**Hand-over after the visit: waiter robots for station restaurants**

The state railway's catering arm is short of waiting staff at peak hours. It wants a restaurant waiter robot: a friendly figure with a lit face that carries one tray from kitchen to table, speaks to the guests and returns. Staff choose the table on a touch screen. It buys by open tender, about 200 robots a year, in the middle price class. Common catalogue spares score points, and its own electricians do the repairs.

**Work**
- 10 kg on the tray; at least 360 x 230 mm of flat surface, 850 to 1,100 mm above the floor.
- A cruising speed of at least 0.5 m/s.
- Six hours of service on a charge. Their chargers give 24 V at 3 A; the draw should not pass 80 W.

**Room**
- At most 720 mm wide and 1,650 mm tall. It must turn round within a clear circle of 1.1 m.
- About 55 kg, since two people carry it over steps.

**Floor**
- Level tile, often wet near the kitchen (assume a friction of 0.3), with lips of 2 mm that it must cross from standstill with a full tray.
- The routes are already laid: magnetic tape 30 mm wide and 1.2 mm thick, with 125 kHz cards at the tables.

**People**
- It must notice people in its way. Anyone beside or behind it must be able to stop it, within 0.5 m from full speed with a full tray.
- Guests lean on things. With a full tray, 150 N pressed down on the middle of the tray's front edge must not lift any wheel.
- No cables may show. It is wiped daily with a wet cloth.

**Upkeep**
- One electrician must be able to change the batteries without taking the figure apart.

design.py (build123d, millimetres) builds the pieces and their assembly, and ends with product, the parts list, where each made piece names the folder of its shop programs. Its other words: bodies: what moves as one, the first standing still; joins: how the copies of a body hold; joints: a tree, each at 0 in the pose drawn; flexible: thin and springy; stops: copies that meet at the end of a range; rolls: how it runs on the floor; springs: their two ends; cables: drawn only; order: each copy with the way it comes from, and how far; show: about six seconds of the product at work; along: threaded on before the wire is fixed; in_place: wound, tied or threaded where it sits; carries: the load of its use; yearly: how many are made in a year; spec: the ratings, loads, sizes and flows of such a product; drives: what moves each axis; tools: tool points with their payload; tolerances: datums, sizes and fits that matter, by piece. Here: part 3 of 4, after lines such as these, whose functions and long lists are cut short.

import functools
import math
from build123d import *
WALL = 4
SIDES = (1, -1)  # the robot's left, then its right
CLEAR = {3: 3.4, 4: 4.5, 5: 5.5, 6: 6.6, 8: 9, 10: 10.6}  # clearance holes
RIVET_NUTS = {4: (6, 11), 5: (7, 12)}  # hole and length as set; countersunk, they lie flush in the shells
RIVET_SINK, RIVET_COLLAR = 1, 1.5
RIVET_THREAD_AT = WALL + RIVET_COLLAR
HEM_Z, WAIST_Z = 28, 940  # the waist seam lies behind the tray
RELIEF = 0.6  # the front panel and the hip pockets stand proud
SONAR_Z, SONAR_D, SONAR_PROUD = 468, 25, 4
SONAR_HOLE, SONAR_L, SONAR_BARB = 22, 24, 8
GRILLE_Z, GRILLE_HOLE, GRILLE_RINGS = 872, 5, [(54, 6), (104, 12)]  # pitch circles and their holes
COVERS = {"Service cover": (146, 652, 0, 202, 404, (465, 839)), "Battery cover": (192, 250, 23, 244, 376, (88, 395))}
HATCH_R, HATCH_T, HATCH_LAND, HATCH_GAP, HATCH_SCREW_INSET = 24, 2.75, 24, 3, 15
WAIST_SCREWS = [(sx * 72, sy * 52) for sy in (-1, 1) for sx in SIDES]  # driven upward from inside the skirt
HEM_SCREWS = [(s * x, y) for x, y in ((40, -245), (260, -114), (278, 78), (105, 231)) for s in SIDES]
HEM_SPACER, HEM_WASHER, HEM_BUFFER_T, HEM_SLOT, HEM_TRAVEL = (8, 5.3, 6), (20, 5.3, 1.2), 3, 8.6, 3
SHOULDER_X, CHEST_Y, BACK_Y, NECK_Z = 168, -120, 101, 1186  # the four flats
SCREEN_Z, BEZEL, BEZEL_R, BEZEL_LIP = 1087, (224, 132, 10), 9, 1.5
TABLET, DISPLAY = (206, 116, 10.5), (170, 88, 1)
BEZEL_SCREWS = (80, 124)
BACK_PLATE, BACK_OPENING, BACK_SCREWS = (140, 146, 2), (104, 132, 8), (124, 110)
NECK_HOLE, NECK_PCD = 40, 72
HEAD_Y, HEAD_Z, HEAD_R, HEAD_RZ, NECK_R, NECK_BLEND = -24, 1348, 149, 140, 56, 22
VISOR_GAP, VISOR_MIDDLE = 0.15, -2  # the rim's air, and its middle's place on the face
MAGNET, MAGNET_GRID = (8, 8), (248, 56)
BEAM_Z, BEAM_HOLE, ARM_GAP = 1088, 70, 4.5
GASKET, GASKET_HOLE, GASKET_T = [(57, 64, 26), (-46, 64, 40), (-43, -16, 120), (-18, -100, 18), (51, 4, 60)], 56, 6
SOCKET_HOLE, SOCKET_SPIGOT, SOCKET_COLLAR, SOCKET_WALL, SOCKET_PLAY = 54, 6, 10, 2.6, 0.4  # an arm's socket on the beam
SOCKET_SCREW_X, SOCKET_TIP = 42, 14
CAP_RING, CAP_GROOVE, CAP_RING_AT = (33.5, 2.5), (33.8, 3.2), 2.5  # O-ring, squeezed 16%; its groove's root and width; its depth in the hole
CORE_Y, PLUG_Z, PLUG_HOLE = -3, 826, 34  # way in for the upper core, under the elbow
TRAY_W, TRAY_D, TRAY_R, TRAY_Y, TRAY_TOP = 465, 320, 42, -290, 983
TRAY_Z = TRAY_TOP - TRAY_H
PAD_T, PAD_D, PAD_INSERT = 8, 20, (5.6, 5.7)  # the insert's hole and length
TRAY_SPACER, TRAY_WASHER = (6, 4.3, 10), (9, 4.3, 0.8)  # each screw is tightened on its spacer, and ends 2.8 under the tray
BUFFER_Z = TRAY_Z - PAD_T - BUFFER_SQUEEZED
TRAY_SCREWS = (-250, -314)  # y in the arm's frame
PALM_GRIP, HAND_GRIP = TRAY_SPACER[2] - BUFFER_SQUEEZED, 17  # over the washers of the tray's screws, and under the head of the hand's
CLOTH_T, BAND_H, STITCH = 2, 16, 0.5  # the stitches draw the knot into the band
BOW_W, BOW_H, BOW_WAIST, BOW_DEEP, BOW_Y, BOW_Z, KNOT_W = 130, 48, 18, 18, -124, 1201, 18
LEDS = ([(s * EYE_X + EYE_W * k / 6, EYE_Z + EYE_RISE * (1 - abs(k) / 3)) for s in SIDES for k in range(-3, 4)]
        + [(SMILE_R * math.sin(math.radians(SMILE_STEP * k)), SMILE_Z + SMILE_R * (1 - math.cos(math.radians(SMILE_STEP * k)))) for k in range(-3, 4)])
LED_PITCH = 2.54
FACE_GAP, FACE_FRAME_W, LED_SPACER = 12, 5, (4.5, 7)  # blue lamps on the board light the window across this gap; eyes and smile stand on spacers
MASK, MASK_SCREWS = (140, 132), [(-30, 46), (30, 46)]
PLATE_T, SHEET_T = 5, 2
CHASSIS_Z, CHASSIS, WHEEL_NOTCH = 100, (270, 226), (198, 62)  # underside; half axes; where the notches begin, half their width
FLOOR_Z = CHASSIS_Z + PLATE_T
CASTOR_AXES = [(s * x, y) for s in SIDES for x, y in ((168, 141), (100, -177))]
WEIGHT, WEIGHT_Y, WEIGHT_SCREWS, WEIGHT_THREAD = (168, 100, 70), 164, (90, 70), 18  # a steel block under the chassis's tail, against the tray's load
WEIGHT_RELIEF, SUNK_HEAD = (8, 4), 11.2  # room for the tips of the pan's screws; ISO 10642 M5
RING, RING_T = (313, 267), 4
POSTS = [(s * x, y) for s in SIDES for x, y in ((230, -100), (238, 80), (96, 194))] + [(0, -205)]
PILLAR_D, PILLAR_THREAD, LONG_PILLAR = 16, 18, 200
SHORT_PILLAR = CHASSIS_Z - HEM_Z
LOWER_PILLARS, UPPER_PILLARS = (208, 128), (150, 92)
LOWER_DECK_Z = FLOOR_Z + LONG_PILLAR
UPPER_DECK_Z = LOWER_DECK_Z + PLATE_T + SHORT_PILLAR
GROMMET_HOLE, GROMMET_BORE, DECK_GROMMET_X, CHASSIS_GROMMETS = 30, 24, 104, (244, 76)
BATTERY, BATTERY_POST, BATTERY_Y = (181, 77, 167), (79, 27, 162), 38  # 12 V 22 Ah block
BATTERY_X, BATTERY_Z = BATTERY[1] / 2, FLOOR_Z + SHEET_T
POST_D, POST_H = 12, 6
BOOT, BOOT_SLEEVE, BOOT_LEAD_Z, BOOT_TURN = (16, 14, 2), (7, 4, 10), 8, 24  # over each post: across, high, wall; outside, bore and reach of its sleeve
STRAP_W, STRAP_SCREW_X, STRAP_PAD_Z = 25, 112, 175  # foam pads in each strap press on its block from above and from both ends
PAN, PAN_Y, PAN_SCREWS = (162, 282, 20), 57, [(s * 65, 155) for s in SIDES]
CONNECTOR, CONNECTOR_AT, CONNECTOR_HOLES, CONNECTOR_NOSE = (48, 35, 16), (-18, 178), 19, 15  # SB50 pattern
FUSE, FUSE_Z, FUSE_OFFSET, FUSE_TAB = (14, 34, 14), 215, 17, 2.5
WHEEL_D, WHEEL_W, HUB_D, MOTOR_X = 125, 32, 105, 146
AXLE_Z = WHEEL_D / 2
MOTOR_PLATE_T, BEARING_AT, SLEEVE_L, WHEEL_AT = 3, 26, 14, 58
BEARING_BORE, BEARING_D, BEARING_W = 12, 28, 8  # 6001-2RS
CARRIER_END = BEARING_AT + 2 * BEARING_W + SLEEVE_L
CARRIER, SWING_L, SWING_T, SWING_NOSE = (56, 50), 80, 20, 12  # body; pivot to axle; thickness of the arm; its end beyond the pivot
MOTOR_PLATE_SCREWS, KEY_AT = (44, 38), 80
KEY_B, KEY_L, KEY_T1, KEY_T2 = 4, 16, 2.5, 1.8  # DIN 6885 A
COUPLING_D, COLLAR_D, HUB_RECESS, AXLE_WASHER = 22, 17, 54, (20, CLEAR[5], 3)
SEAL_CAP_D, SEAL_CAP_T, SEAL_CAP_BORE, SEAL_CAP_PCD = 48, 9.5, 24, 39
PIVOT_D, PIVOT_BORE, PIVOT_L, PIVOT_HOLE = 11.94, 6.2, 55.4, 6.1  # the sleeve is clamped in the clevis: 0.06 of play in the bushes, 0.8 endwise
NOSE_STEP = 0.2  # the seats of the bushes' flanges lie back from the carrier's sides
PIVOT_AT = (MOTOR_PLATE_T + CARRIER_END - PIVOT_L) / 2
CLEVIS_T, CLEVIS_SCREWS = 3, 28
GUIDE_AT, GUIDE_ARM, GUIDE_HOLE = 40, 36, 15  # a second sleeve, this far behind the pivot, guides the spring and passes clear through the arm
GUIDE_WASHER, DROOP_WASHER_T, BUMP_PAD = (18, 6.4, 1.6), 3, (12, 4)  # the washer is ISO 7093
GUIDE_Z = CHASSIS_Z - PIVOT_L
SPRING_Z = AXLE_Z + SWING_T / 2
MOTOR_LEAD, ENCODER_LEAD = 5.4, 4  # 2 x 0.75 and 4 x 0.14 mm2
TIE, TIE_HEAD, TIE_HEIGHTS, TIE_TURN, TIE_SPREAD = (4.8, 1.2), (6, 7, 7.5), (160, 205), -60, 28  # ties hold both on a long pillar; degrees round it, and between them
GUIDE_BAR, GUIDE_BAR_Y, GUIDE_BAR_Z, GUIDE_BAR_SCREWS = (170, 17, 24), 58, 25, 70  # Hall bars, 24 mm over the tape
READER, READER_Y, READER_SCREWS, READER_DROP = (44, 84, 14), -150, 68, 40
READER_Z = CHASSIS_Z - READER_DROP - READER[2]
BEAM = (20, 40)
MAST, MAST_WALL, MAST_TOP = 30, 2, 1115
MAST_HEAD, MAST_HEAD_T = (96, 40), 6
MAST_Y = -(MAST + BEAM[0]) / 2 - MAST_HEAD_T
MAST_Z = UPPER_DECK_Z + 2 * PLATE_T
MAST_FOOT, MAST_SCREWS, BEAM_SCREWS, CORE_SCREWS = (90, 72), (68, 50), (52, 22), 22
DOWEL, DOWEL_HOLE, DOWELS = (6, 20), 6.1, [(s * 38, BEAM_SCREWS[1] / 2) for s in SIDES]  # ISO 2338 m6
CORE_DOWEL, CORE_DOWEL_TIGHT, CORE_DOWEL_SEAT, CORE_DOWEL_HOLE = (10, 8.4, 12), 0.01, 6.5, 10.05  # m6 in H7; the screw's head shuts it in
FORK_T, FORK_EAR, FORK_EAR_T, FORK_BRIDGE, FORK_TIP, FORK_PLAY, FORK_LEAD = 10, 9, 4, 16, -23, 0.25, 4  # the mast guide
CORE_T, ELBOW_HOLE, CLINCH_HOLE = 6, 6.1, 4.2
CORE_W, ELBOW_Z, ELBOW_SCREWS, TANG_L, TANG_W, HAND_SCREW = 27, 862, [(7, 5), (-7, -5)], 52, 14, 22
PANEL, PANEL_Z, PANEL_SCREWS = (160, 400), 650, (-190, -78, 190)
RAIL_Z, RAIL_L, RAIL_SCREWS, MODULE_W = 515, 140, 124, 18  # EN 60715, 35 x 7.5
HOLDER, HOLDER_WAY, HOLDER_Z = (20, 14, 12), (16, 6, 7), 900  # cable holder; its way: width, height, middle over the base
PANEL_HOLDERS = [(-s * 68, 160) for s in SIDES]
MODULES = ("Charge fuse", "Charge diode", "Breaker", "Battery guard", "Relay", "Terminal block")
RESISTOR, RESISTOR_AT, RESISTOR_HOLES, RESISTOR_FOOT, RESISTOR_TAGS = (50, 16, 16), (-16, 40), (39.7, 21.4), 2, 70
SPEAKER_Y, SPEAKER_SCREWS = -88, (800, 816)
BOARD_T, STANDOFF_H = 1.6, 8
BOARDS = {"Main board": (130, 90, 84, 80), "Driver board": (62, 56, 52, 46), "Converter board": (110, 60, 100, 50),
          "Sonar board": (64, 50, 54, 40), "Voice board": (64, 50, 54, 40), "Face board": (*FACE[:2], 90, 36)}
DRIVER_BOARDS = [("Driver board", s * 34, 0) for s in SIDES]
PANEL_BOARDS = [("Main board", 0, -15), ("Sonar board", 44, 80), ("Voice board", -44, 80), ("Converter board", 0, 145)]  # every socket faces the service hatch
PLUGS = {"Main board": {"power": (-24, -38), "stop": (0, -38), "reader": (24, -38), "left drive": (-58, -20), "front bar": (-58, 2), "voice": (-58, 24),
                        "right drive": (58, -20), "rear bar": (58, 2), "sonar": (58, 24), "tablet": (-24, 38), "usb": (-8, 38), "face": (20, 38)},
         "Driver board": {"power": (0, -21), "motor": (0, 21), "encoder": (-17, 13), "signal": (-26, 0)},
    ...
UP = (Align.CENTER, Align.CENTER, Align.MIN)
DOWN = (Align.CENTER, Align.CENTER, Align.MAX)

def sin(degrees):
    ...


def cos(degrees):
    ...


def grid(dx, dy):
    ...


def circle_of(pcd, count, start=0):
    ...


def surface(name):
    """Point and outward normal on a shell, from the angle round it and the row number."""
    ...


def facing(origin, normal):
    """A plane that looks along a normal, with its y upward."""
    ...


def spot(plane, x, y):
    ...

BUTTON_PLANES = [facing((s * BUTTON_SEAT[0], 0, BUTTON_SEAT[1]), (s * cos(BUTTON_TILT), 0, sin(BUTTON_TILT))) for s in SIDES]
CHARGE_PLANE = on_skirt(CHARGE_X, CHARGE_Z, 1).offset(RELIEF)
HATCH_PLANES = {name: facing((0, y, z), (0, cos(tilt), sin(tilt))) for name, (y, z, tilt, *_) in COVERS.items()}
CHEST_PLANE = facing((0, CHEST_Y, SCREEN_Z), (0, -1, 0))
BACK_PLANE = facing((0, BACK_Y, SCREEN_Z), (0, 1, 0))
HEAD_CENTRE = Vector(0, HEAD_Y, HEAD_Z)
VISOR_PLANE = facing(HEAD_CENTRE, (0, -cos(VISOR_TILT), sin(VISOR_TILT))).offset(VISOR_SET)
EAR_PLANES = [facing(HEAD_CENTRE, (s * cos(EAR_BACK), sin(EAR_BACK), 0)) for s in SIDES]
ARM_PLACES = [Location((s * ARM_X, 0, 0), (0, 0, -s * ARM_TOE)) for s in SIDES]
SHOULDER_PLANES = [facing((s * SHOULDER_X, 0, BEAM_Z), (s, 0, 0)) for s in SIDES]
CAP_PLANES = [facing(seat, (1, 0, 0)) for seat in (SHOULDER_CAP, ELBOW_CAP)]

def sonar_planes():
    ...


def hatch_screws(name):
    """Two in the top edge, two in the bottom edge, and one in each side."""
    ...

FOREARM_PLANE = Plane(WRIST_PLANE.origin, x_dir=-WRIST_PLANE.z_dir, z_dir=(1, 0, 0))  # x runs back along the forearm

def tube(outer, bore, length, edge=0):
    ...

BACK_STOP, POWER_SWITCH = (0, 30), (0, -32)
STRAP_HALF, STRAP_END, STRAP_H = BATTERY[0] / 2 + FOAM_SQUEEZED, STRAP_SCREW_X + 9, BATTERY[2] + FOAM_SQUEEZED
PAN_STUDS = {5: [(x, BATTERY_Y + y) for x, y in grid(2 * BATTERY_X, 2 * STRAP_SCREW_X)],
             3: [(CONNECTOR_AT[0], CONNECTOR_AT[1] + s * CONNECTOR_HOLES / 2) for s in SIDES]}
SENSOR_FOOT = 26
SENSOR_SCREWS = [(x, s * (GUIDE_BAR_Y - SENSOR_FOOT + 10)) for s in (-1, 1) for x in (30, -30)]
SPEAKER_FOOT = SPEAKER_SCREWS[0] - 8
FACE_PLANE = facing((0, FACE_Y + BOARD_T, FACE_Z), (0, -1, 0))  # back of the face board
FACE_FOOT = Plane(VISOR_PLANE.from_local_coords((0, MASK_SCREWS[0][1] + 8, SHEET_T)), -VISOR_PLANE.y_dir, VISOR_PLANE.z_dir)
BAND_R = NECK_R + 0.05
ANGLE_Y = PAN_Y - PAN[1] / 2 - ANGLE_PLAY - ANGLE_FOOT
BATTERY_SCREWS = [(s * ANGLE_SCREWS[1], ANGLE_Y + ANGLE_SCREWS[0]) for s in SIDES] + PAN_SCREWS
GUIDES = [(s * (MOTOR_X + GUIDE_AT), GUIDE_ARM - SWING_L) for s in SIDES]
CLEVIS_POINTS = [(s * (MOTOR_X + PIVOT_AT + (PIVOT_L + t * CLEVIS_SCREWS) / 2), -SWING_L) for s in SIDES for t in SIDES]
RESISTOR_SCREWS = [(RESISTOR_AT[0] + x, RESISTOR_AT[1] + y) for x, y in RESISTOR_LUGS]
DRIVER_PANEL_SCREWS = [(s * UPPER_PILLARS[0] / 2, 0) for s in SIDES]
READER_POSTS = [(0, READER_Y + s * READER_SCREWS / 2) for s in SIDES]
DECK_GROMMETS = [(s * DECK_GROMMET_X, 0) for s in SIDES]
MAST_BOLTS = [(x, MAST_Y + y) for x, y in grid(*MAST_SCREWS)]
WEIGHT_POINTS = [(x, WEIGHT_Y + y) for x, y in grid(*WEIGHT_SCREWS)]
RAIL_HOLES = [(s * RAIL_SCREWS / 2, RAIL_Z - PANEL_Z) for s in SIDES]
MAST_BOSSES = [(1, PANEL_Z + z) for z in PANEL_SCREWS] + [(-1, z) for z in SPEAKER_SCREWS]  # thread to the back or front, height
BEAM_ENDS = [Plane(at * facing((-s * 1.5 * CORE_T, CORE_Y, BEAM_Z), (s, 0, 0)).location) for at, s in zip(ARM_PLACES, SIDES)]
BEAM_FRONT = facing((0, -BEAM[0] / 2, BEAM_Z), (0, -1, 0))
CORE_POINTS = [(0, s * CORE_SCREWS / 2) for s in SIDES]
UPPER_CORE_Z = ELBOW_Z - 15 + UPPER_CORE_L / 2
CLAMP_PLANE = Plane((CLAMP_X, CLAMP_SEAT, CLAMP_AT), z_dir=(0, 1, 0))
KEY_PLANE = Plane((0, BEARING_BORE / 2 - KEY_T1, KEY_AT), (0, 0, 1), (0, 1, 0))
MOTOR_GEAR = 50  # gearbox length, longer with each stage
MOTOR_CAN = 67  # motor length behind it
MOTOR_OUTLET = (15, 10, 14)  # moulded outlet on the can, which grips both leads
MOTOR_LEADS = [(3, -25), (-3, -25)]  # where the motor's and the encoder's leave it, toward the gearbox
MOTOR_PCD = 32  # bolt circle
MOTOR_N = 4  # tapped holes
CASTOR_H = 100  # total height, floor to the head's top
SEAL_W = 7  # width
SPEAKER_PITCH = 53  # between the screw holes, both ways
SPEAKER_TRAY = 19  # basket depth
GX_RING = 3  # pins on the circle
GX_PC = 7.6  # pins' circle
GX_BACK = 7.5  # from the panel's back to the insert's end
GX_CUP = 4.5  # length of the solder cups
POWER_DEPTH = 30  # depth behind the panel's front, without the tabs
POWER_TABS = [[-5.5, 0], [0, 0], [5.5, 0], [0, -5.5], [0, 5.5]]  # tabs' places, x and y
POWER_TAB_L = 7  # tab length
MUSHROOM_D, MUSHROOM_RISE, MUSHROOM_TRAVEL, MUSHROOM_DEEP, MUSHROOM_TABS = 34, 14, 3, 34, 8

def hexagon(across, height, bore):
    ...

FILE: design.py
def make_sonar():
    """A sealed 16 mm transducer in its rubber sleeve, which has a bead in front of the wall and a barb behind it."""
    grip, back = SONAR_HOLE / 2 + 0.3, SONAR_PROUD - SONAR_L
    with BuildPart() as sonar:
        with BuildSketch(Plane.XZ):
            Polygon((0, back), (grip - 1, back), (grip - 1, -SONAR_BARB - 4), (grip + 0.4, -SONAR_BARB), (grip, -SONAR_BARB), (grip, SONAR_PROUD - 1.2),
                    (SONAR_D / 2, SONAR_PROUD - 1.2), (SONAR_D / 2 - 0.8, SONAR_PROUD), (0, SONAR_PROUD), align=None)
        revolve(axis=Axis.Z)
        with BuildSketch(Plane.XY.offset(SONAR_PROUD)):
            Circle(8.8)
            Circle(8, mode=Mode.SUBTRACT)
        extrude(amount=-1, mode=Mode.SUBTRACT)
    return sonar.part


def make_tablet():
    with BuildPart() as tablet:
        with BuildSketch():
            RectangleRounded(*TABLET[:2], 6)
        extrude(amount=-TABLET[2])
        Box(*DISPLAY, align=DOWN, mode=Mode.SUBTRACT)
        with Locations((DISPLAY[0] / 2 + 8, 24)):
            Cylinder(1.5, 1, mode=Mode.SUBTRACT)  # camera
    return tablet.part


def make_display():
    with BuildPart() as display:
        Box(*DISPLAY, align=DOWN)
    return display.part


def make_grommet():
    """Pushed in from above until its lip springs out."""
    with BuildPart() as grommet:
        with Locations((0, 0, PLATE_T)):
            Cylinder(GROMMET_HOLE / 2 + 3.5, 2, align=UP)
        fillet(grommet.edges().group_by(Axis.Z)[-1], 0.8)
        Cylinder(GROMMET_HOLE / 2, PLATE_T, align=UP)
        Cone(GROMMET_HOLE / 2 - 0.5, GROMMET_HOLE / 2 + 0.8, 2.5, align=DOWN)
        Hole(GROMMET_BORE / 2)
    return grommet.part


def make_cable_holder():
    with BuildPart() as holder:
        Box(*HOLDER, align=UP)
        fillet(holder.edges().filter_by(Axis.Y).group_by(Axis.Z)[-1], 4)
        with BuildSketch(Plane.XZ):
            with Locations((0, HOLDER_WAY[2])):
                SlotOverall(*HOLDER_WAY[:2])
                Rectangle(0.8, HOLDER[2], align=(Align.CENTER, Align.MIN))  # the lips part here
        extrude(amount=HOLDER[1], both=True, mode=Mode.SUBTRACT)
    return holder.part


TIED_LEADS = [(d, ((PILLAR_D + d) / 2 * cos(turn), (PILLAR_D + d) / 2 * sin(turn))) for d, turn in ((MOTOR_LEAD, 0), (ENCODER_LEAD, TIE_SPREAD))]


@functools.cache
def make_cable_tie():
    """As drawn tight round a pillar and two leads."""
    width, t = TIE
    with BuildPart() as tie:
        with BuildSketch():
            for wider, mode in ((t, Mode.ADD), (0, Mode.SUBTRACT)):
                with BuildLine(mode=Mode.PRIVATE) as bundle:
                    for d, centre in [(PILLAR_D, (0, 0)), *TIED_LEADS]:
                        CenterArc(centre, d / 2 + wider, 0, 360)
                make_hull(bundle.edges(), mode=mode)
        extrude(amount=width / 2, both=True)
        with Locations((0, (PILLAR_D + TIE_HEAD[1] + t) / 2)):
            Box(*TIE_HEAD)
    return tie.part


def make_well_nut():
    with BuildPart() as nut:
        Cylinder(5.5, HATCH_GAP, align=UP)
        Cylinder(4, 12, align=DOWN)
        Hole(2)
    return nut.part


RAIL, MODULE, TERMINAL_DEEP = (35, 27, 7.5), (82, 45, 44, 64), 6  # EN 60715 rail; DIN 43880 module: height, nose, depths


def make_rail():
    half = [(RAIL[1] / 2, 0), (RAIL[1] / 2, RAIL[2] - 1), (RAIL[0] / 2, RAIL[2] - 1), (RAIL[0] / 2, RAIL[2]), (RAIL[1] / 2 - 1, RAIL[2]), (RAIL[1] / 2 - 1, 1)]
    with BuildPart() as rail:
        with BuildSketch(Plane.YZ):
            Polygon(*[(s * y, z) for s in SIDES for y, z in half[::s]], align=None)
        extrude(amount=RAIL_L / 2, both=True)
        with GridLocations(RAIL_SCREWS, 1, 2, 1):
            Hole(CLEAR[4] / 2)
    return rail.part


def module(lever):
    """One unit wide, hooked behind the rail's lips, with a terminal at each end."""
    with BuildPart() as case:
        with Locations((0, 0, 3)):
            Box(MODULE_W - 0.5, MODULE[0], MODULE[2], align=UP)
            Box(MODULE_W - 0.5, MODULE[1], MODULE[3], align=UP)
            Box(*lever[:2], MODULE[3] + lever[2], align=UP)
        with Locations((0, 0, RAIL[2])):
            Box(MODULE_W, RAIL[0], 1, align=DOWN, mode=Mode.SUBTRACT)
            Box(MODULE_W, RAIL[0] - 3, RAIL[2], align=DOWN, mode=Mode.SUBTRACT)
        with Locations([(0, s * MODULE[0] / 2, 10) for s in SIDES]):
            Box(10, 2 * TERMINAL_DEEP, 32, align=UP, mode=Mode.SUBTRACT)
    return case.part


def make_charge_diode():
    return module((12, 20, 1))


def make_charge_fuse():
    return module((14, 34, 3))


def make_breaker():
    return module((9, 7, 9))


def make_battery_guard():
    return module((10, 14, 1))


def make_relay():
    return module((5, 8, 1))


def make_terminal_block():
    return module((12, 30, 1))


# ---------------------------------------------------------------- standard parts
HEADS = {"ISO4762": {3: (5.5, 3), 4: (7, 4), 5: (8.5, 5), 6: (10, 6), 8: (13, 8)}, "TAPPING": {2.9: (5.5, 2.4)},
         "ISO7380": {3: (5.7, 1.65), 4: (7.6, 2.2), 5: (9.5, 2.75), 6: (10.5, 3.3), 8: (14, 4.4)}}
LOCK_NUTS = {3: (5.5, 2.4, 4), 5: (8, 4.7, 6.2), 6: (10, 5.2, 7), 8: (13, 6.8, 9.2)}  # ISO 10511: across flats, height of the hexagon, height in all

STANDARD = {"Motor screw": "ISO4762 M4x10", "Clamp screw": "ISO4762 M4x12", "Cap screw": "ISO4762 M3x16", "Axle screw": "ISO4762 M5x12",
            "Pivot bolt": "ISO4762 M6x70", "Pivot nut": "ISO10511 M6", "Guide screw": "ISO4762 M6x70", "Guide nut": "ISO10511 M6", "Clevis screw": "ISO7380 M6x10",
            "Strap stud": "STUD M5x12", "Strap nut": "ISO10511 M5", "Socket stud": "STUD M3x25", "Socket nut": "ISO10511 M3",
            "Driver panel screw": "ISO7380 M5x16", "Resistor screw": "ISO7380 M3x6", "Arm screw": "ISO7380 M5x16",
            "Sensor bracket screw": "ISO7380 M4x6", "Guide bar screw": "ISO7380 M4x8",
            "Reader screw": "ISO7380 M4x20", "Post screw": "ISO7380 M8x16", "Battery screw": "ISO4762 M5x8", "Pillar screw": "ISO7380 M8x16",
            "Mast screw": "ISO4762 M8x20", "Mast nut": "ISO10511 M8", "Panel screw": "ISO7380 M6x12", "Rail screw": "ISO7380 M4x6", "Board screw": "ISO7380 M3x6",
            "Speaker screw": "ISO7380 M3x6", "Clinch nut": "CLINCH M3", "Shell screw": "ISO7380 M5x16",
            "Hem screw": "ISO7380 M5x20", "Mast guide screw": "ISO7380 M5x20", "Weight screw": "ISO10642 M5x20",
            "Beam bolt": "ISO4762 M6x30", "Core screw": "ISO4762 M8x30", "Elbow screw": "ISO4762 M6x12",
            "Hand screw": "ISO4762 M5x20", "Tray screw": "ISO4762 M4x16", "Bezel screw": "TAPPING 2.9x13", "Face screw": "ISO7380 M4x16",
            "Back plate screw": "ISO7380 M4x16", "Cover screw": "ISO7380 M4x20"}


def lock_nut(d):
    across, flats, height = LOCK_NUTS[d]
    body = hexagon(across, flats, d)
    with BuildPart() as nut:
        add(body)
        with Locations((0, 0, flats)):
            Cone(0.47 * across, 0.4 * across, height - flats, align=UP)
        Hole(d / 2)
    return nut.part


def clinch_nut(d):
    with BuildPart() as nut:
        Cylinder(3.15, 1.5, align=UP)
        Cylinder(CLINCH_HOLE / 2, 0.9, align=DOWN)
        Hole(d / 2)
    return nut.part


@functools.cache
def make_standard(piece):
    """A screw, nut or stud, to its standard's sizes."""
    kind, size = STANDARD[piece].split()
    d, length = (float(v) for v in (size.lstrip("M") + "x0").split("x")[:2])
    across, height = HEADS.get(kind, {}).get(d, (0, 0))
    if kind in ("ISO10511", "CLINCH"):
        return lock_nut(d) if kind == "ISO10511" else clinch_nut(d)
    with BuildPart() as part:
        Cylinder(d / 2, length, align=UP if kind == "STUD" else DOWN)
        chamfer(part.edges().group_by(Axis.Z)[-(kind == "STUD")], 0.1 * d)
        if kind == "STUD":
            return part.part
        if kind == "ISO10642":
            Cone(d / 2, SUNK_HEAD / 2, (SUNK_HEAD - d) / 2, align=DOWN)
        else:
            Cylinder(across / 2, height, align=UP)
            fillet(part.edges().group_by(Axis.Z)[-1], height * (0.1 if kind == "ISO4762" else 0.6))
        with BuildSketch(Plane.XY.offset(height)):
            if kind == "TAPPING":
                Rectangle(d, 0.2 * d)
                Rectangle(0.2 * d, d)
            else:
                RegularPolygon({"ISO4762": 0.4, "ISO7380": 0.3, "ISO10642": 0.3}[kind] * d, 6, major_radius=False)
        extrude(amount=-0.38 * d, mode=Mode.SUBTRACT)
    return part.part


@functools.cache
def rivet_nut(m):
    """As set: the head lies flush, and the neck has folded to a collar behind the wall."""
    hole, length = RIVET_NUTS[m]
    with BuildPart() as nut:
        Cylinder(hole / 2, length, align=DOWN)
        Cone(hole / 2, hole / 2 + RIVET_SINK, RIVET_SINK, align=DOWN)
        with Locations((0, 0, -WALL)):
            Cylinder(1.35 * hole / 2, RIVET_COLLAR, align=DOWN)
        Hole(m / 2)
        Cylinder(m / 2 + 0.3, RIVET_THREAD_AT, align=DOWN, mode=Mode.SUBTRACT)
    return nut.part


def make_shell_insert():
    return rivet_nut(5)


def make_small_insert():
    return rivet_nut(4)


def make_pad_insert():
    return tube(PAD_INSERT[0], 4, PAD_INSERT[1])  # its knurl, 6.3 across, is melted into the pad and isn't drawn


def make_tray_spacer():
    return tube(*TRAY_SPACER)


def make_tray_washer():
    return tube(*TRAY_WASHER)


def make_cap_ring():
    with BuildPart() as ring:
        Torus(sum(CAP_RING) / 2, CAP_RING[1] / 2)
    return ring.part


def make_hem_spacer():
    return tube(*HEM_SPACER)


def make_hem_washer():
    return tube(*HEM_WASHER)


def make_beam_dowel():
    with BuildPart() as dowel:
        Cylinder(DOWEL[0] / 2, DOWEL[1], align=UP)
        chamfer(dowel.edges().filter_by(GeomType.CIRCLE), 0.6)
    return dowel.part


def make_core_dowel():
    return tube(CORE_DOWEL[0] + CORE_DOWEL_TIGHT, *CORE_DOWEL[1:], 0.5)


def make_guide_washer():
    return tube(*GUIDE_WASHER)


def standoff(m, across, length, stud):
    with BuildPart() as part:
        with BuildSketch():
            RegularPolygon(across / 2, 6, major_radius=False)
        extrude(amount=length)
        Cylinder(m / 2, stud, align=DOWN)
        with Locations((0, 0, length)):
            Cylinder(m / 2, stud, align=DOWN, mode=Mode.SUBTRACT)
    return part.part


@functools.cache
def make_standoff():
    return standoff(3, 5.5, STANDOFF_H, 6)


def make_reader_post():
    return standoff(4, 7, READER_DROP, 8)


def make_inner_ring():
    return tube(17.1, BEARING_BORE, BEARING_W)


def make_outer_ring():
    return tube(BEARING_D, 17.2, BEARING_W, 0.3)


def make_key():
    with BuildPart() as key:
        with BuildSketch():
            SlotOverall(KEY_L, KEY_B)
        extrude(amount=KEY_B)
    return key.part


def make_magnet():
    with BuildPart() as magnet:
        Cylinder(MAGNET[0] / 2, MAGNET[1], align=UP)
        chamfer(magnet.edges().filter_by(GeomType.CIRCLE), 0.2)
    return magnet.part


def make_bump_pad():
    with BuildPart() as pad:
        Cone(BUMP_PAD[0] / 2 - 1, BUMP_PAD[0] / 2, BUMP_PAD[1], align=DOWN)
    return pad.part


@functools.cache
def make_led():
    with BuildPart() as led:
        with Locations((0, 0, LED_SPACER[1])):
            Cylinder(2.5, 8.6, align=UP)
            fillet(led.edges().group_by(Axis.Z)[-1], 2.3)
            Cylinder(2.9, 1, align=UP)
        Cylinder(LED_SPACER[0] / 2, LED_SPACER[1], align=UP)
        with GridLocations(LED_PITCH, 1, 2, 1):
            Box(0.5, 0.5, 4, align=DOWN)
    return led.part


# ---------------------------------------------------------------- where each copy sits
FLIP = Rot(180, 0, 0)


def on(planes, points=((0, 0),), z=0, turn=Rot(0, 0, 0)):
    """Places at points of each plane, z above it."""
    return [plane.location * Pos(x, y, z) * turn for plane in ([planes] if isinstance(planes, Plane) else planes) for x, y in points]


def on_arms(plane):
    """A plane of the left arm's frame in the product's, and its mirror image on the right arm."""
    return [Plane(at * Plane(*((s * v.X, v.Y, v.Z) for v in (plane.origin, plane.x_dir, plane.z_dir))).location) for at, s in zip(ARM_PLACES, SIDES)]


def inside_flank(s):
    """The skirt's inner face under a side stop, where it is narrow. The holder's soft tape fills the hollow of 0.25 behind it."""
    point, normal, _ = surface("skirt")
    return facing(point(90 * s, 9), -normal(90 * s, 9)).offset(WALL + RELIEF + 0.25)


LEVEL = Plane.XY
DRIVES = [facing((s * MOTOR_X, 0, AXLE_Z), (s, 0, 0)) for s in SIDES]
CARRIERS = [Plane(drive.origin, (0, 1, 0), drive.z_dir) for drive in DRIVES]
PIVOTS = [spot(plane, -SWING_L, 0) for plane in CARRIERS]
CASTORS = on(LEVEL, CASTOR_AXES, CASTOR_H, Rot(0, 0, -90))
DRIVER_PLANE = Plane((0, (UPPER_PILLARS[1] + PILLAR_D) / 2 + PLATE_T, UPPER_DECK_Z - SHORT_PILLAR / 2), (1, 0, 0), (0, 1, 0))
FUSE_PLANE = facing((-BATTERY_X, BATTERY_Y + STRAP_HALF + SHEET_T, FUSE_Z), (0, 1, 0))
BAR_PLANES = [facing((0, s * GUIDE_BAR_Y, GUIDE_BAR_Z + GUIDE_BAR[1] / 2), (0, s, 0)) for s in (-1, 1)]
PANEL_PLANE = facing((0, MAST_Y + MAST / 2 + PLATE_T, PANEL_Z), (0, 1, 0))
MAST_FRONT = facing((0, MAST_Y - MAST / 2, 0), (0, -1, 0))
SPEAKER_PLANE = Plane((0, SPEAKER_Y, GRILLE_Z), (0, 0, 1), (0, -1, 0))
BOARD_PLANES = [(name, spot(plane.offset(STANDOFF_H), x, y))
                for plane, boards in ((DRIVER_PLANE, DRIVER_BOARDS), (PANEL_PLANE, PANEL_BOARDS))
                for name, x, y in boards] + [("Face board", FACE_PLANE)]
BOARD_HOLES = [spot(plane, *p) for name, plane in BOARD_PLANES for p in grid(*BOARDS[name][2:])]
STOP_PLANES = [*BUTTON_PLANES, spot(BACK_PLANE.offset(BACK_PLATE[2]), *BACK_STOP)]
POWER_PLANE = spot(BACK_PLANE.offset(BACK_PLATE[2]), *POWER_SWITCH)
TABLET_PLANE = CHEST_PLANE.offset(BEZEL[2] - BEZEL_LIP)
FACE_MIDDLE = spot(VISOR_PLANE, 0, VISOR_MIDDLE)
HOLDERS = [*map(inside_flank, SIDES), *(spot(PANEL_PLANE, *p) for p in PANEL_HOLDERS), facing((0, MAST_Y + MAST / 2, HOLDER_Z), (0, 1, 0))]
CAP_SEATS = [plane for seat in CAP_PLANES for plane in on_arms(seat)]
TRAY_POINTS = [tuple((at * Pos(0, y)).position)[:2] for at in ARM_PLACES for y in TRAY_SCREWS]
# Mouths of the rivet nuts at the hem, the waist and the neck
HEM_SEATS = on(LEVEL, HEM_SCREWS, HEM_Z, FLIP)
TORSO_SEATS = on(LEVEL, WAIST_SCREWS, WAIST_Z, FLIP) + on(spot(LEVEL, 0, HEAD_Y), circle_of(NECK_PCD, 3, 90), NECK_Z, FLIP)
AT_HEM, AT_WAIST, AT_NECK = slice(8), slice(8, 12), slice(12, 15)

AT = {
    "Skirt": on(LEVEL), "Torso": on(LEVEL), "Head": on(LEVEL), "Shoulder beam": on(LEVEL),
    "Left arm": ARM_PLACES[:1], "Right arm": ARM_PLACES[1:], "Left hand": ARM_PLACES[:1], "Right hand": ARM_PLACES[1:],
    "Visor": on(VISOR_PLANE, z=VISOR_GAP), "Face mask": on(VISOR_PLANE), "Ear": on(EAR_PLANES),
    "Visor tab": [FACE_MIDDLE.location * Rot(0, 0, turn) * Pos(0, -VISOR_MIDDLE) for turn in (0, 180)],
    "Magnet": on([FACE_MIDDLE, FACE_MIDDLE.offset(MAGNET[1])], grid(*MAGNET_GRID), -WALL),
    "Joint cap": on(CAP_SEATS), "Cap ring": on(CAP_SEATS, z=-CAP_RING_AT),
    "Elbow plug": ARM_PLACES,
    "Arm socket": on([Plane(plane.origin, (0, 1, 0), plane.z_dir) for plane in SHOULDER_PLANES], z=ARM_GAP),
    "Shoulder gasket": on([facing((s * (SHOULDER_X + ARM_GAP - GASKET_T / 2), 0, BEAM_Z), (1, 0, 0)) for s in SIDES], z=-GASKET_T / 2),
    "Arm screw": on([facing((s * SOCKET_SCREW_X, BEAM[0] / 2 + SOCKET_WALL, BEAM_Z), (0, 1, 0)) for s in SIDES]),
    "Tray": [Pos(0, TRAY_Y, TRAY_Z)],
    "Tray pad": on(LEVEL, TRAY_POINTS, TRAY_Z - PAD_T),
    "Pad insert": on(LEVEL, TRAY_POINTS, TRAY_Z - PAD_T), "Tray spacer": on(LEVEL, TRAY_POINTS, BUFFER_Z - PALM_GRIP),
    "Tray buffer": on(LEVEL, TRAY_POINTS, BUFFER_Z), "Tray washer": on(LEVEL, TRAY_POINTS, BUFFER_Z - PALM_GRIP, FLIP),
    "Tray screw": on(LEVEL, TRAY_POINTS, BUFFER_Z - PALM_GRIP - TRAY_WASHER[2], FLIP),
    **{name: on(plane) for name, plane in HATCH_PLANES.items()},
    "Service seal": on(HATCH_PLANES["Service cover"]), "Battery seal": on(HATCH_PLANES["Battery cover"]),
    "Well nut": [at for name in COVERS for at in on(hatch_screws(name))],
    "Cover screw": [at for name in COVERS for at in on(hatch_screws(name), z=HATCH_GAP + HATCH_T + 0.05)],
    "Bezel": on(CHEST_PLANE), "Tablet": on(TABLET_PLANE), "Display": on(TABLET_PLANE),
    "Tablet clamp": on(CHEST_PLANE, z=-WALL - SHEET_T),
    "Bezel screw": on(CHEST_PLANE, grid(*BEZEL_SCREWS), -WALL - SHEET_T, FLIP),
    "Foam pad": (on(CHEST_PLANE, [(0, 36), (0, -36)], -WALL)
                 + on(LEVEL, [(s * BATTERY_X, BATTERY_Y) for s in SIDES], BATTERY_Z + STRAP_H, FLIP * Rot(0, 0, 90))
                 + on([facing((s * BATTERY_X, BATTERY_Y + t * STRAP_HALF, STRAP_PAD_Z), (0, -t, 0)) for t in SIDES for s in SIDES], turn=Rot(0, 0, 90))),
    "Back plate": on(BACK_PLANE), "Back plate screw": on(BACK_PLANE, grid(*BACK_SCREWS), BACK_PLATE[2]),
    "Face bracket": on(FACE_FOOT), "Face screw": on(VISOR_PLANE, MASK_SCREWS, 2 * SHEET_T),
    "LED": on(FACE_PLANE, LEDS, BOARD_T), "Face frame": on(FACE_PLANE, z=BOARD_T), "Diffuser": on(FACE_PLANE, z=BOARD_T + FACE_GAP),
    "Neck band": on(facing((0, HEAD_Y + BAND_R + CLOTH_T, NECK_Z + BAND_H / 2), (0, -1, 0))),
    "Bow knot": on(Plane((0, HEAD_Y - BAND_R - CLOTH_T + STITCH, BOW_Z + 0.5), (0, 0, 1), (0, -1, 0))),
    "Bow": on(facing((1, BOW_Y + 15, BOW_Z), (0, -1, 0))),
    "Shell insert": HEM_SEATS + TORSO_SEATS,
    "Hem spacer": HEM_SEATS,
    **{name: [at * Pos(0, 0, z) for at in seats] for name, seats, z in (
        ("Hem buffer", HEM_SEATS, HEM_SPACER[2] - HEM_BUFFER_T), ("Hem washer", HEM_SEATS, HEM_SPACER[2]), ("Hem screw", HEM_SEATS, HEM_SPACER[2] + HEM_WASHER[2]),
        ("Mast guide screw", TORSO_SEATS[:2], WALL + FORK_EAR_T), ("Shell screw", TORSO_SEATS[2:], WALL))},
    "Mast guide": on(LEVEL, z=WAIST_Z - WALL),
    "Small insert": on(BACK_PLANE, grid(*BACK_SCREWS)) + on(VISOR_PLANE, MASK_SCREWS),
    # frame
    "Chassis": on(LEVEL, z=CHASSIS_Z), "Skirt ring": on(LEVEL, z=HEM_Z - RING_T),
    "Counterweight": [Pos(0, WEIGHT_Y, CHASSIS_Z)], "Weight screw": on(LEVEL, WEIGHT_POINTS, FLOOR_Z),
    "Lower deck": on(LEVEL, z=LOWER_DECK_Z), "Upper deck": on(LEVEL, z=UPPER_DECK_Z),
    "Long pillar": on(LEVEL, grid(*LOWER_PILLARS), FLOOR_Z),
    "Short pillar": on(LEVEL, grid(*UPPER_PILLARS), LOWER_DECK_Z + PLATE_T) + on(LEVEL, POSTS, HEM_Z),
    "Post screw": on(LEVEL, POSTS, FLOOR_Z) + on(LEVEL, POSTS, HEM_Z - RING_T, FLIP),
    "Pillar screw": (on(LEVEL, grid(*LOWER_PILLARS), CHASSIS_Z, FLIP) + on(LEVEL, grid(*LOWER_PILLARS), LOWER_DECK_Z + PLATE_T)
                     + on(LEVEL, grid(*UPPER_PILLARS), LOWER_DECK_Z, FLIP) + on(LEVEL, grid(*UPPER_PILLARS), UPPER_DECK_Z + PLATE_T)),
    "Grommet": on(LEVEL, grid(*CHASSIS_GROMMETS), CHASSIS_Z) + on(LEVEL, DECK_GROMMETS, LOWER_DECK_Z) + on(LEVEL, DECK_GROMMETS, UPPER_DECK_Z),
    "Mast foot": [Pos(0, MAST_Y, MAST_Z - PLATE_T)], "Mast": [Pos(0, MAST_Y)], "Mast screw": on(LEVEL, MAST_BOLTS, MAST_Z),
    "Mast nut": on(LEVEL, MAST_BOLTS, UPPER_DECK_Z, FLIP), "Mast boss": on([facing((0, MAST_Y, z), (0, way, 0)) for way, z in MAST_BOSSES], z=MAST / 2),
    "Mast head": on(BEAM_FRONT), "Beam bolt": on(BEAM_FRONT, grid(*BEAM_SCREWS), -BEAM[0], FLIP),
    "Beam dowel": on(BEAM_FRONT, DOWELS, MAST_HEAD_T - DOWEL[1]), "Core dowel": on(BEAM_ENDS, CORE_POINTS, -CORE_DOWEL_SEAT),
    "Upper core": [at * Pos(-s * CORE_T - CORE_T / 2, CORE_Y, UPPER_CORE_Z) * Plane.YZ.location for at, s in zip(ARM_PLACES, SIDES)],
    "Forearm core": [at * FOREARM_PLANE.offset(-CORE_T / 2).location for at in ARM_PLACES],
    "Core screw": on(BEAM_ENDS, CORE_POINTS, CORE_T),
    "Elbow screw": [at for y, z in ELBOW_SCREWS for at in on(on_arms(facing((CORE_T / 2, CORE_Y + y, ELBOW_Z + z), (1, 0, 0))))],
    "Hand screw": on(on_arms(FOREARM_PLANE), [(-HAND_SCREW, 0)], -HAND_GRIP, FLIP),
    # running gear
    "Castor head": CASTORS, "Castor fork": CASTORS, "Castor wheel": CASTORS, "Castor nut": on(LEVEL, CASTOR_AXES, FLOOR_Z),
    "Carrier": on(CARRIERS), "Motor plate": on(DRIVES), "Axle": on(DRIVES),
    "Gearbox": on(DRIVES, turn=Rot(0, 0, 90)), "Motor": on(DRIVES, turn=Rot(0, 0, 90)), "Motor shaft": on(DRIVES),  # its flat faces the slit
    "Motor screw": [at for d in DRIVES for at in on(d, circle_of(MOTOR_PCD, MOTOR_N, 45), MOTOR_PLATE_T) + on(d, grid(*MOTOR_PLATE_SCREWS), 0, FLIP)],
    "Clamp screw": [d.location * CLAMP_PLANE.location for d in DRIVES],
    "Inner ring": (BEARINGS := [d.offset(z).location for d in DRIVES for z in (BEARING_AT, CARRIER_END - BEARING_W)]), "Outer ring": BEARINGS,
    "Sleeve": [d.offset(z).location for d in DRIVES for z in (BEARING_AT + BEARING_W, CARRIER_END)],
    "Bearing spacer": on(DRIVES, z=BEARING_AT + BEARING_W),
    "Seal cap": on(DRIVES, z=CARRIER_END), "Shaft seal": on(DRIVES, z=CARRIER_END + SEAL_CAP_T - SEAL_W),
    "Cap screw": on(DRIVES, circle_of(SEAL_CAP_PCD, 4, 45), CARRIER_END + SEAL_CAP_T),
    "Key": [d.location * KEY_PLANE.location for d in DRIVES],
    "Hub": on(DRIVES, z=WHEEL_AT, turn=Rot(0, 0, 90)), "Tyre": on(DRIVES, z=WHEEL_AT),
    "Axle washer": on(DRIVES, z=WHEEL_AT + WHEEL_W), "Axle screw": on(DRIVES, z=WHEEL_AT + WHEEL_W + AXLE_WASHER[2]),
    "Bush": [at for pivot in PIVOTS for at in on(pivot, z=CARRIER_END - NOSE_STEP) + on(pivot, z=MOTOR_PLATE_T + NOSE_STEP, turn=FLIP)],
    "Clevis": on([Plane(pivot.origin, (0, 0, 1), pivot.z_dir) for pivot in PIVOTS], [(-SWING_NOSE, 0)], PIVOT_AT - CLEVIS_T),
    "Clevis screw": on(LEVEL, CLEVIS_POINTS, CHASSIS_Z - CLEVIS_T, FLIP),
    "Pivot sleeve": on(PIVOTS, z=PIVOT_AT) + on(LEVEL, GUIDES, GUIDE_Z),
    "Pivot bolt": on(PIVOTS, z=PIVOT_AT + PIVOT_L + CLEVIS_T), "Pivot nut": on(PIVOTS, z=PIVOT_AT - CLEVIS_T, turn=FLIP),
    "Guide screw": on(LEVEL, GUIDES, GUIDE_Z - GUIDE_WASHER[2], FLIP), "Guide washer": on(LEVEL, GUIDES, GUIDE_Z, FLIP), "Guide nut": on(LEVEL, GUIDES, FLOOR_Z),
    "Droop washer": on(LEVEL, GUIDES, GUIDE_Z), "Spring": on(LEVEL, GUIDES, SPRING_Z),
    "Bump pad": on(LEVEL, [(s * (MOTOR_X + GUIDE_AT), 0) for s in SIDES], CHASSIS_Z),
    # electrics
    "Battery": [Location((s * BATTERY_X, BATTERY_Y, BATTERY_Z), (0, 0, -90 * s)) for s in SIDES],
    "Terminal boot": [Location((sx * (BATTERY_X + BATTERY_POST[1]), BATTERY_Y + sy * BATTERY_POST[0], BATTERY_Z + BATTERY_POST[2] - POST_H),
                               (0, 0, 90 + sx * BOOT_TURN if sy > 0 else -90)) for sy in SIDES for sx in SIDES],
    "Cable tie": [Rot(0, 0, turn) * Location((*grid(*LOWER_PILLARS)[0], z), (0, 0, TIE_TURN)) for turn in (0, 180) for z in TIE_HEIGHTS],
    "Battery strap": [Location((s * BATTERY_X, BATTERY_Y + STRAP_END, BATTERY_Z), (0, 0, -90)) for s in SIDES],
    "Battery pan": on(Plane((-PAN[0] / 2, PAN_Y, FLOOR_Z + PAN[2]), (0, 0, -1), (1, 0, 0))),
    "Battery angle": [Location((0, ANGLE_Y, FLOOR_Z), (0, 0, 90))], "Battery screw": on(LEVEL, BATTERY_SCREWS, BATTERY_Z),
    "Strap stud": on(LEVEL, PAN_STUDS[5], FLOOR_Z) + on(FUSE_PLANE, z=-SHEET_T),
    "Strap nut": on(LEVEL, PAN_STUDS[5], BATTERY_Z + SHEET_T) + on(FUSE_PLANE, z=FUSE_TAB),
    "Socket stud": on(LEVEL, PAN_STUDS[3], FLOOR_Z), "Socket nut": on(LEVEL, PAN_STUDS[3], BATTERY_Z + CONNECTOR[2]),
    "Battery socket": on(LEVEL, [CONNECTOR_AT], BATTERY_Z),
    "Battery plug": on(LEVEL, [CONNECTOR_AT], BATTERY_Z, Location((CONNECTOR[0] - CONNECTOR_NOSE, 0, 0), (0, 0, 180))),
    "Fuse holder": on(FUSE_PLANE),
    "Driver panel": on(DRIVER_PLANE, z=-PLATE_T), "Driver panel screw": on(DRIVER_PLANE, DRIVER_PANEL_SCREWS),
    "Brake resistor": on(LEVEL, [RESISTOR_AT], UPPER_DECK_Z + PLATE_T), "Resistor screw": on(LEVEL, RESISTOR_SCREWS, UPPER_DECK_Z + PLATE_T + RESISTOR_FOOT),
    "Sensor bracket": on([Plane((0, s * (GUIDE_BAR_Y - SENSOR_FOOT), CHASSIS_Z), (0, s, 0), (0, 0, -1)) for s in (-1, 1)]),
    "Sensor bracket screw": on(LEVEL, SENSOR_SCREWS, CHASSIS_Z - SHEET_T, FLIP),
    "Guide sensor": on(BAR_PLANES), "Guide bar screw": on(BAR_PLANES, [(s * GUIDE_BAR_SCREWS / 2, 0) for s in SIDES], -SHEET_T, FLIP),
    "Reader post": on(LEVEL, READER_POSTS, CHASSIS_Z, FLIP),
    "Card reader": [Pos(0, READER_Y, READER_Z)], "Reader screw": on(LEVEL, READER_POSTS, READER_Z, FLIP),
    "Panel": on(PANEL_PLANE, z=-PLATE_T), "Cable holder": on(HOLDERS),
    "Panel screw": on(PANEL_PLANE, [(0, z) for z in PANEL_SCREWS]) + on(MAST_FRONT, [(0, z) for z in SPEAKER_SCREWS], SHEET_T),
    "Rail": on(PANEL_PLANE, [(0, RAIL_Z - PANEL_Z)]), "Rail screw": on(PANEL_PLANE, RAIL_HOLES, 1),
    **{name: on(PANEL_PLANE, [((k - (len(MODULES) - 1) / 2) * MODULE_W, RAIL_Z - PANEL_Z)]) for k, name in enumerate(MODULES)},
    **{name: on([plane for n, plane in BOARD_PLANES if n == name]) for name in BOARDS},
    "Standoff": on(BOARD_HOLES, z=-STANDOFF_H), "Board screw": on(BOARD_HOLES, z=BOARD_T),
    "Speaker bracket": on(MAST_FRONT, [(0, SPEAKER_FOOT)], 0, Rot(0, 0, 90)),
    **{f"Speaker {part}": on(SPEAKER_PLANE) for part in ("frame", "magnet", "cone", "terminals")},
    "Speaker screw": on(SPEAKER_PLANE, grid(SPEAKER_PITCH, SPEAKER_PITCH), 0.8),
    "Clinch nut": on(SPEAKER_PLANE, grid(SPEAKER_PITCH, SPEAKER_PITCH), -SHEET_T, FLIP) + on(BOARD_HOLES[-4:], z=-STANDOFF_H - SHEET_T, turn=FLIP),
    "Sonar": on(sonar_planes()),
    "Stop body": on(STOP_PLANES), "Stop head": on(STOP_PLANES),
    "Stop nut": on(BUTTON_PLANES, z=-WALL, turn=FLIP) + on(BACK_PLANE, [BACK_STOP], 0, FLIP),
    **{f"Power switch {part}": on(POWER_PLANE) for part in ("body", "button", "nut")},
    **{f"Charge socket {part}": on(CHARGE_PLANE, z=-WALL) for part in ("shell", "insert", "pins", "nut", "cap")},
}


# ---------------------------------------------------------------- the loom
def xyz(point):
    return [round(v, 4) + 0 for v in point]


def cable(d, colour, *corners, first="base"):
    """Straight runs from corner to corner, with bends of 3.6 diameters; its first bend rides on the body named."""
    points, through = [Vector(c) for c in corners], []
    ways = [(b - a).normalized() for a, b in zip(points, points[1:])]
    backs = [0, *(3.6 * d * math.tan(math.radians(a.get_angle(b) / 2)) for a, b in zip(ways, ways[1:])), 0]
    for k, way in enumerate(ways):
        for point in (points[k] + way * backs[k], points[k + 1] - way * backs[k + 1]):
            through.append([first if len(through) < 3 else "base", xyz(point), xyz(way)])
    return {"d": d, "finish": f"{colour} rubber", "through": through}

def plug(name, key, height, pin=0, copy=0, turn=0):
    """From a board's plug, straight out; a single lead lies that far along the row of pins."""
    x, y = PLUGS[name][key]
    return [(AT[name][copy] * Pos(x + pin * cos(turn), y + pin * sin(turn), z)).position for z in (BOARD_T * (height > 0), height)]


def terminal(name, end, k, out=30, x=0):
    """From place k in the top (1) or bottom (-1) terminal of a module."""
    return [(AT[name][0] * Pos(x, end * (MODULE[0] / 2 - TERMINAL_DEEP + v), 14 + 6 * k)).position for v in (0, out)]


def tab(plane, x, y, depth, out=14):
    return [plane.from_local_coords((x, y, -z)) for z in (depth, depth + out)]


def lane(s, k, *heights):
    """Place k in the bundle that passes the decks' grommets on side s."""
    x, y = ([(0, 0)] + circle_of(14, 6))[k]
    return [(s * (DECK_GROMMET_X + x), y, z) for z in heights]


def held(k, x=0):
    """Upward through cable holder k."""
    return [HOLDERS[k].from_local_coords((x, y, HOLDER_WAY[2])) for y in (-20, 20)]


def side_stop(k, t):
    """From tab t of a side stop, straight in."""
    return tab(BUTTON_PLANES[k], SIDES[k] * t * MUSHROOM_TABS / 2, 0, MUSHROOM_DEEP)


def loom():
    main, (gx, gy) = "Main board", (v / 2 for v in CHASSIS_GROMMETS)

    def post(k, out=0):
        """On a battery's post, or that far out along its boot's sleeve."""
        return (AT["Terminal boot"][k] * Pos(out, 0, BOOT_LEAD_Z)).position

    def fuse(end, out):
        return [FUSE_PLANE.from_local_coords((FUSE_OFFSET, end * (FUSE[1] / 2 + v), FUSE[2] / 2)) for v in (0, out)]

    def pole(half, y, out):
        """From one pole of the battery connector, out and up."""
        return [(AT[half][0] * Pos(-CONNECTOR[0] / 2 - x, y, CONNECTOR[2] / 2 + z)).position for x, z in ((0, 0), (out, 0), (out, 32))]

    def resistor(end):
        return [(AT["Brake resistor"][0] * Pos(end * RESISTOR_TAGS / 2, 0, RESISTOR[2] / 2 + z)).position for z in (1.5, 20)]

    def to_driver(k, place, height, key, pin=0):
        """Along a lane from that height, then round the end of the drivers' panel."""
        s, (start, out) = SIDES[k], plug("Driver board", key, 24, pin, k)
        return [*lane(s, place, height, out.Z), (s * 101, 60, out.Z), (s * 84, out.Y, out.Z), out, start]

    def from_motor(k, n):
        """Lead n of a motor: a free bow that takes the suspension's travel, then up through the chassis and both ties."""
        s, x, y = SIDES[k], gx - 5 + 4 * n, gy + 3 + 4 * n
        start, out = [(AT["Motor"][k] * Pos(*MOTOR_LEADS[n], MOTOR_OUTLET[2] - MOTOR_GEAR - MOTOR_CAN + z)).position for z in (0, 14)]
        tied = [(at * Pos(*TIED_LEADS[n][1], z)).position for at, z in zip(AT["Cable tie"][share("Cable tie", k)], (-12, 16))]
        return [start, out, (s * x, s * y, out.Z), (s * x, s * y, 118), *tied]

    def through_waist(k, x):
        """Through holder k on the panel, behind the mast guide, and forward beside the mast."""
        beside = SIDES[k % 2] * 24 - x
        return [*held(k, x), (beside, -4, 915), (beside, -4, 955), (beside, MAST_Y, 990)]

    def to_tablet(k, x, port):
        """Up to one of the tablet's sockets."""
        *way, (beside, _, _) = through_waist(k, x)
        return [*way, (beside, MAST_Y - MAST, 1020), *tab(TABLET_PLANE, port, 0, TABLET[2], 36)[::-1]]

    def socket(k):
        """Up beside the batteries, out of their way."""
        start, out = tab(CHARGE_PLANE, *circle_of(GX_PC, GX_RING, 150)[k], WALL + GX_BACK + GX_CUP, 16)
        return [start, out, (124 + 2 * k, 110, 170), (102 + 2 * k, 86, 305), (88 + 2 * k, 70, 392)]

    def from_back_plate(x, start, out):
        """Down the back of the mast; the bow in it lets the plate be lifted off."""
        return [start, out, (out.X, out.Y, 1010), *held(4, x)[::-1], (-x, 56, 810)]

    def switch(k, x):
        return from_back_plate(x, *tab(POWER_PLANE, *POWER_TABS[k], POWER_DEPTH + POWER_TAB_L, 16))

    def back_stop(t):
        return from_back_plate(5.5 * t, *tab(STOP_PLANES[2], t * MUSHROOM_TABS / 2, 0, MUSHROOM_DEEP, 30))

    def lamp_tab(k):
        return tab(POWER_PLANE, *POWER_TABS[k], POWER_DEPTH + POWER_TAB_L, 6)
    bar_y, bar_z = GUIDE_BAR_Y + GUIDE_BAR[2] / 2, GUIDE_BAR_Z + GUIDE_BAR[1] / 2
    cables = [
        # 24 V
        cable(4, "black", post(3), post(3, 34), post(2, 34), post(2)),
        cable(4, "red", post(1), *fuse(1, 39)[::-1]),
        cable(4, "red", *fuse(-1, 28), *pole("Battery socket", -8, 22)[::-1]),
        cable(4, "black", post(0), post(0, 25), (56, 141, 170), *pole("Battery socket", 8, 28)[::-1]),
        cable(4, "red", *pole("Battery plug", 8, 22), (116, 116, 196), (122, 40, 240), *lane(1, 2, 286, 426), *terminal("Breaker", -1, 0, 46)[::-1]),
        cable(4, "black", *pole("Battery plug", -8, 28), (124, 122, 190), (128, 36, 234), *lane(1, 6, 280, 420), *terminal("Terminal block", -1, 0, 54)[::-1]),
        cable(4, "red", *terminal("Breaker", 1, 4, 24), *terminal("Relay", 1, 0, 24)[::-1]),
        cable(3, "red", *socket(0), *terminal("Charge fuse", -1, 4, 50)[::-1]),
        cable(2.4, "red", *terminal("Charge fuse", 1, 4, 20), *terminal("Charge diode", 1, 4, 20)[::-1]),
        cable(2.4, "red", *terminal("Charge diode", -1, 4, 20), *terminal("Breaker", -1, 4, 20)[::-1]),
        cable(2, "yellow", *socket(1), (70, 66, 560), *plug(main, "stop", 44, -5)[::-1]),
        cable(3, "black", *socket(2), *terminal("Terminal block", -1, 4, 56)[::-1]),
        cable(2.5, "red", *terminal("Breaker", 1, 1, 17), *terminal("Battery guard", 1, 0, 17)[::-1]),
        cable(2, "black", *terminal("Battery guard", -1, 0, 15), *terminal("Terminal block", -1, 0.3, 15, -3.5)[::-1]),
        cable(2.5, "red", *switch(0, -3), (-12, 64, 600), *terminal("Battery guard", 1, 4, 30)[::-1]),
        cable(2.5, "red", *switch(2, 3), *plug("Converter board", "in", 56, 2, turn=90)[::-1]),
        cable(1, "red", *lamp_tab(2), *lamp_tab(4)[::-1]),
        cable(2, "black", *switch(3, 0), (-36, 66, 600), *terminal("Terminal block", 1, 4)[::-1]),
        cable(2.5, "black", *terminal("Terminal block", 1, 3, 34), (-40, 58, 640), *plug("Converter board", "in", 50, -2, turn=90)[::-1]),
        cable(6.2, "grey", *plug(main, "power", 74), *plug("Converter board", "out", 74)[::-1]),
        # brake, and the watch on the motors' rail
        cable(2.4, "red", *terminal("Relay", -1, 4), *resistor(1)[::-1]),
        cable(2.4, "black", *terminal("Terminal block", -1, 3.5, 24, 3), *resistor(-1)[::-1]),
        cable(2, "yellow", *terminal("Relay", -1, 3, 20), (-27, 78, 460), (-27, 78, 570), *plug(main, "stop", 56, -2.5)[::-1]),
        # stop chain
        cable(2, "yellow", *back_stop(1), *plug(main, "stop", 50)[::-1]),
        cable(2, "yellow", *back_stop(-1), (122, 46, 700), *side_stop(0, -1)[::-1]),
        cable(2, "yellow", *side_stop(0, 1), *held(0)[::-1], (60, 60, 415), (-60, 60, 415), *held(1), *side_stop(1, 1)[::-1]),
        cable(2, "yellow", *side_stop(1, -1), (-118, 40, 575), *terminal("Relay", 1, 3, 26)[::-1]),
        cable(2, "yellow", *plug(main, "stop", 30, 2.5), *terminal("Relay", 1, 4, 20)[::-1]),
        cable(2, "yellow", *plug(main, "stop", 18, 5), *terminal("Relay", 1, 2, 20)[::-1]),
        # floor sensors
        cable(4, "black", (0, READER_Y + READER[1] / 2, READER_Z + 7), (0, -88, READER_Z + 7), (-gx - 6, -76, 58), (-gx - 6, -gy, 62), (-gx - 6, -gy, 170),
              *lane(-1, 6, 270, 460), (-96, 42, 590), *plug(main, "reader", 42)[::-1]),
        # upper boards, tablet and face
        cable(4, "grey", *plug(main, "sonar", 30), *plug("Sonar board", "main", 30)[::-1]),
        cable(4, "grey", *plug(main, "voice", 30), *plug("Voice board", "main", 30)[::-1]),
        cable(3.5, "red", *plug(main, "tablet", 40), (68, 38, 745), *to_tablet(2, 0, 0)),
        cable(4, "black", *plug(main, "usb", 46), (63, 44, 745), *to_tablet(2, 5, -9)),
        cable(3, "black", *plug("Voice board", "audio", 22), (73, 19, 760), *to_tablet(2, -5, 9)),
        cable(3.5, "grey", *plug(main, "face", 44), (-68, 40, 750), *through_waist(3, 0), (-24, MAST_Y, 1125), (0, HEAD_Y, 1155), HEAD_CENTRE,
              VISOR_PLANE.offset(22).origin, *plug("Face board", "main", -30)[::-1])]
    for k, (s, side) in enumerate(zip(SIDES, ("left", "right"))):
        cables += [
            cable(3, "red", *terminal("Relay", -1, 1 + k, 36), *to_driver(k, 4, 432, "power", -2)),
            cable(3, "black", *terminal("Terminal block", -1, 1 + k, 41), *to_driver(k, 4 - s, 426, "power", 2)),
            cable(4, "grey", *plug(main, f"{side} drive", 28), (s * 100, 28, 610), *to_driver(k, 0, 460, "signal")),
            cable(MOTOR_LEAD, "black", *from_motor(k, 0), *to_driver(k, 4, 280, "motor"), first=f"{side} drive"),
            cable(ENCODER_LEAD, "grey", *from_motor(k, 1), *to_driver(k, 0, 288, "encoder"), first=f"{side} drive"),
            cable(2, ("red", "black")[k], SPEAKER_PLANE.from_local_coords((3 * s, -29, -SPEAKER_TRAY - 1.2)),
                  SPEAKER_PLANE.from_local_coords((3 * s, -52, -SPEAKER_TRAY - 1.2)), (84 + s, -20, 866 + 3 * s), (84 + s, 30, 830 + 3 * s),
                  *plug("Voice board", "speaker", 24, -1.25 * s)[::-1])]
        x, y = s * (gx + 4), -s * gy
        cables.append(cable(4, "black", (s * GUIDE_BAR[0] / 2, -s * bar_y, bar_z), (s * 105, -s * bar_y, bar_z), (x, y, bar_z + 4), (x, y, 170),
                            *lane(s, 1 if s < 0 else 5, 270, 470), (s * 106, 34, 630), *plug(main, ("front bar", "rear bar")[k], 34)[::-1]))
    for k, plane in enumerate(sonar_planes()):
        s, (start, out) = SIDES[k % 2], plug("Sonar board", k + 1, 34 - 10 * (k % 2))
        x = s * (92 + 8 * (k // 2))
        cables.append(cable(3.5, "black", *tab(plane, 0, 0, SONAR_L - SONAR_PROUD, 16), (x, -36, 540), (x, -20, 660), (x, out.Y, out.Z), out, start))
    return cables


# ---------------------------------------------------------------- the product
def copies(piece, which=slice(None)):
    return [f"{piece}-{k}" for k in range(1, len(AT[piece]) + 1)][which]


def share(piece, k, of=2):
    """The kth of equal shares of a piece's copies."""
    count = len(AT[piece]) // of
    return slice(k * count, (k + 1) * count)


def one(k):
    return slice(k, k + 1)


def put(piece, travel, which=slice(None), way=(0, 0, 1), together=()):
    """Steps for a piece's copies; each comes from a way in its own frame, with the other parts of its unit."""
    steps = {}
    for k, (name, at) in enumerate(zip(copies(piece, which), AT[piece][which])):
        towards = xyz((at * Pos(*way)).position - at.position)
        step = steps.setdefault(k if together else tuple(towards), {"put": [], "from": towards, "travel": travel})
        step["put"] += [name, *(copies(other, which)[k] for other in together)]
    return list(steps.values())


def group(name, steps, **way):
    return [{"group": name, "steps": steps}, {"put": [f"@{name}"], **way}]


def along(way, travel):
    return {"from": xyz(way), "travel": travel}


def made(material, finish, *names, **more):
    return {name: {"folder": name.lower().replace(" ", "_"), "material": material, "finish": finish, **more} for name in names}


def unit(sold_as, *parts, **more):
    """A bought unit; its parts are (piece, material, finish, grams, threads)."""
    return {name: {"bought": sold_as, "material": material, "finish": finish, "grams": grams, **({"threads": threads} if threads else {}), **more}
            for name, material, finish, grams, *threads in parts}


def thread(male, d, pitch, start, end, x=0, y=0):
    return {"male": male, "d": d, "pitch": pitch, "from": xyz((x, y, start)), "to": xyz((x, y, end))}


def swing(along, off, face):
    """Degrees that the carrier turns until a face, that far off its middle plane, meets a stop that lies along and off from the pivot."""
    return round(math.degrees(math.acos(face / math.hypot(along, off)) - math.atan2(along, off)), 1)


DROOP = swing(GUIDE_ARM + GUIDE_WASHER[0] / 2, AXLE_Z - GUIDE_Z - DROOP_WASHER_T, SWING_T / 2)  # 8.5 mm at the wheel
BUMP = swing(SWING_L + BUMP_PAD[0] / 2 - 1, CHASSIS_Z - BUMP_PAD[1] - AXLE_Z, CARRIER[1] / 2)  # 7.8 mm
BELOW = (0, 0, -1)
HANDS = ("left", "right")
CORNERS = [f"{end} {side}" for side in HANDS for end in ("rear", "front")]
STOPS = ("left stop", "right stop", "back stop")
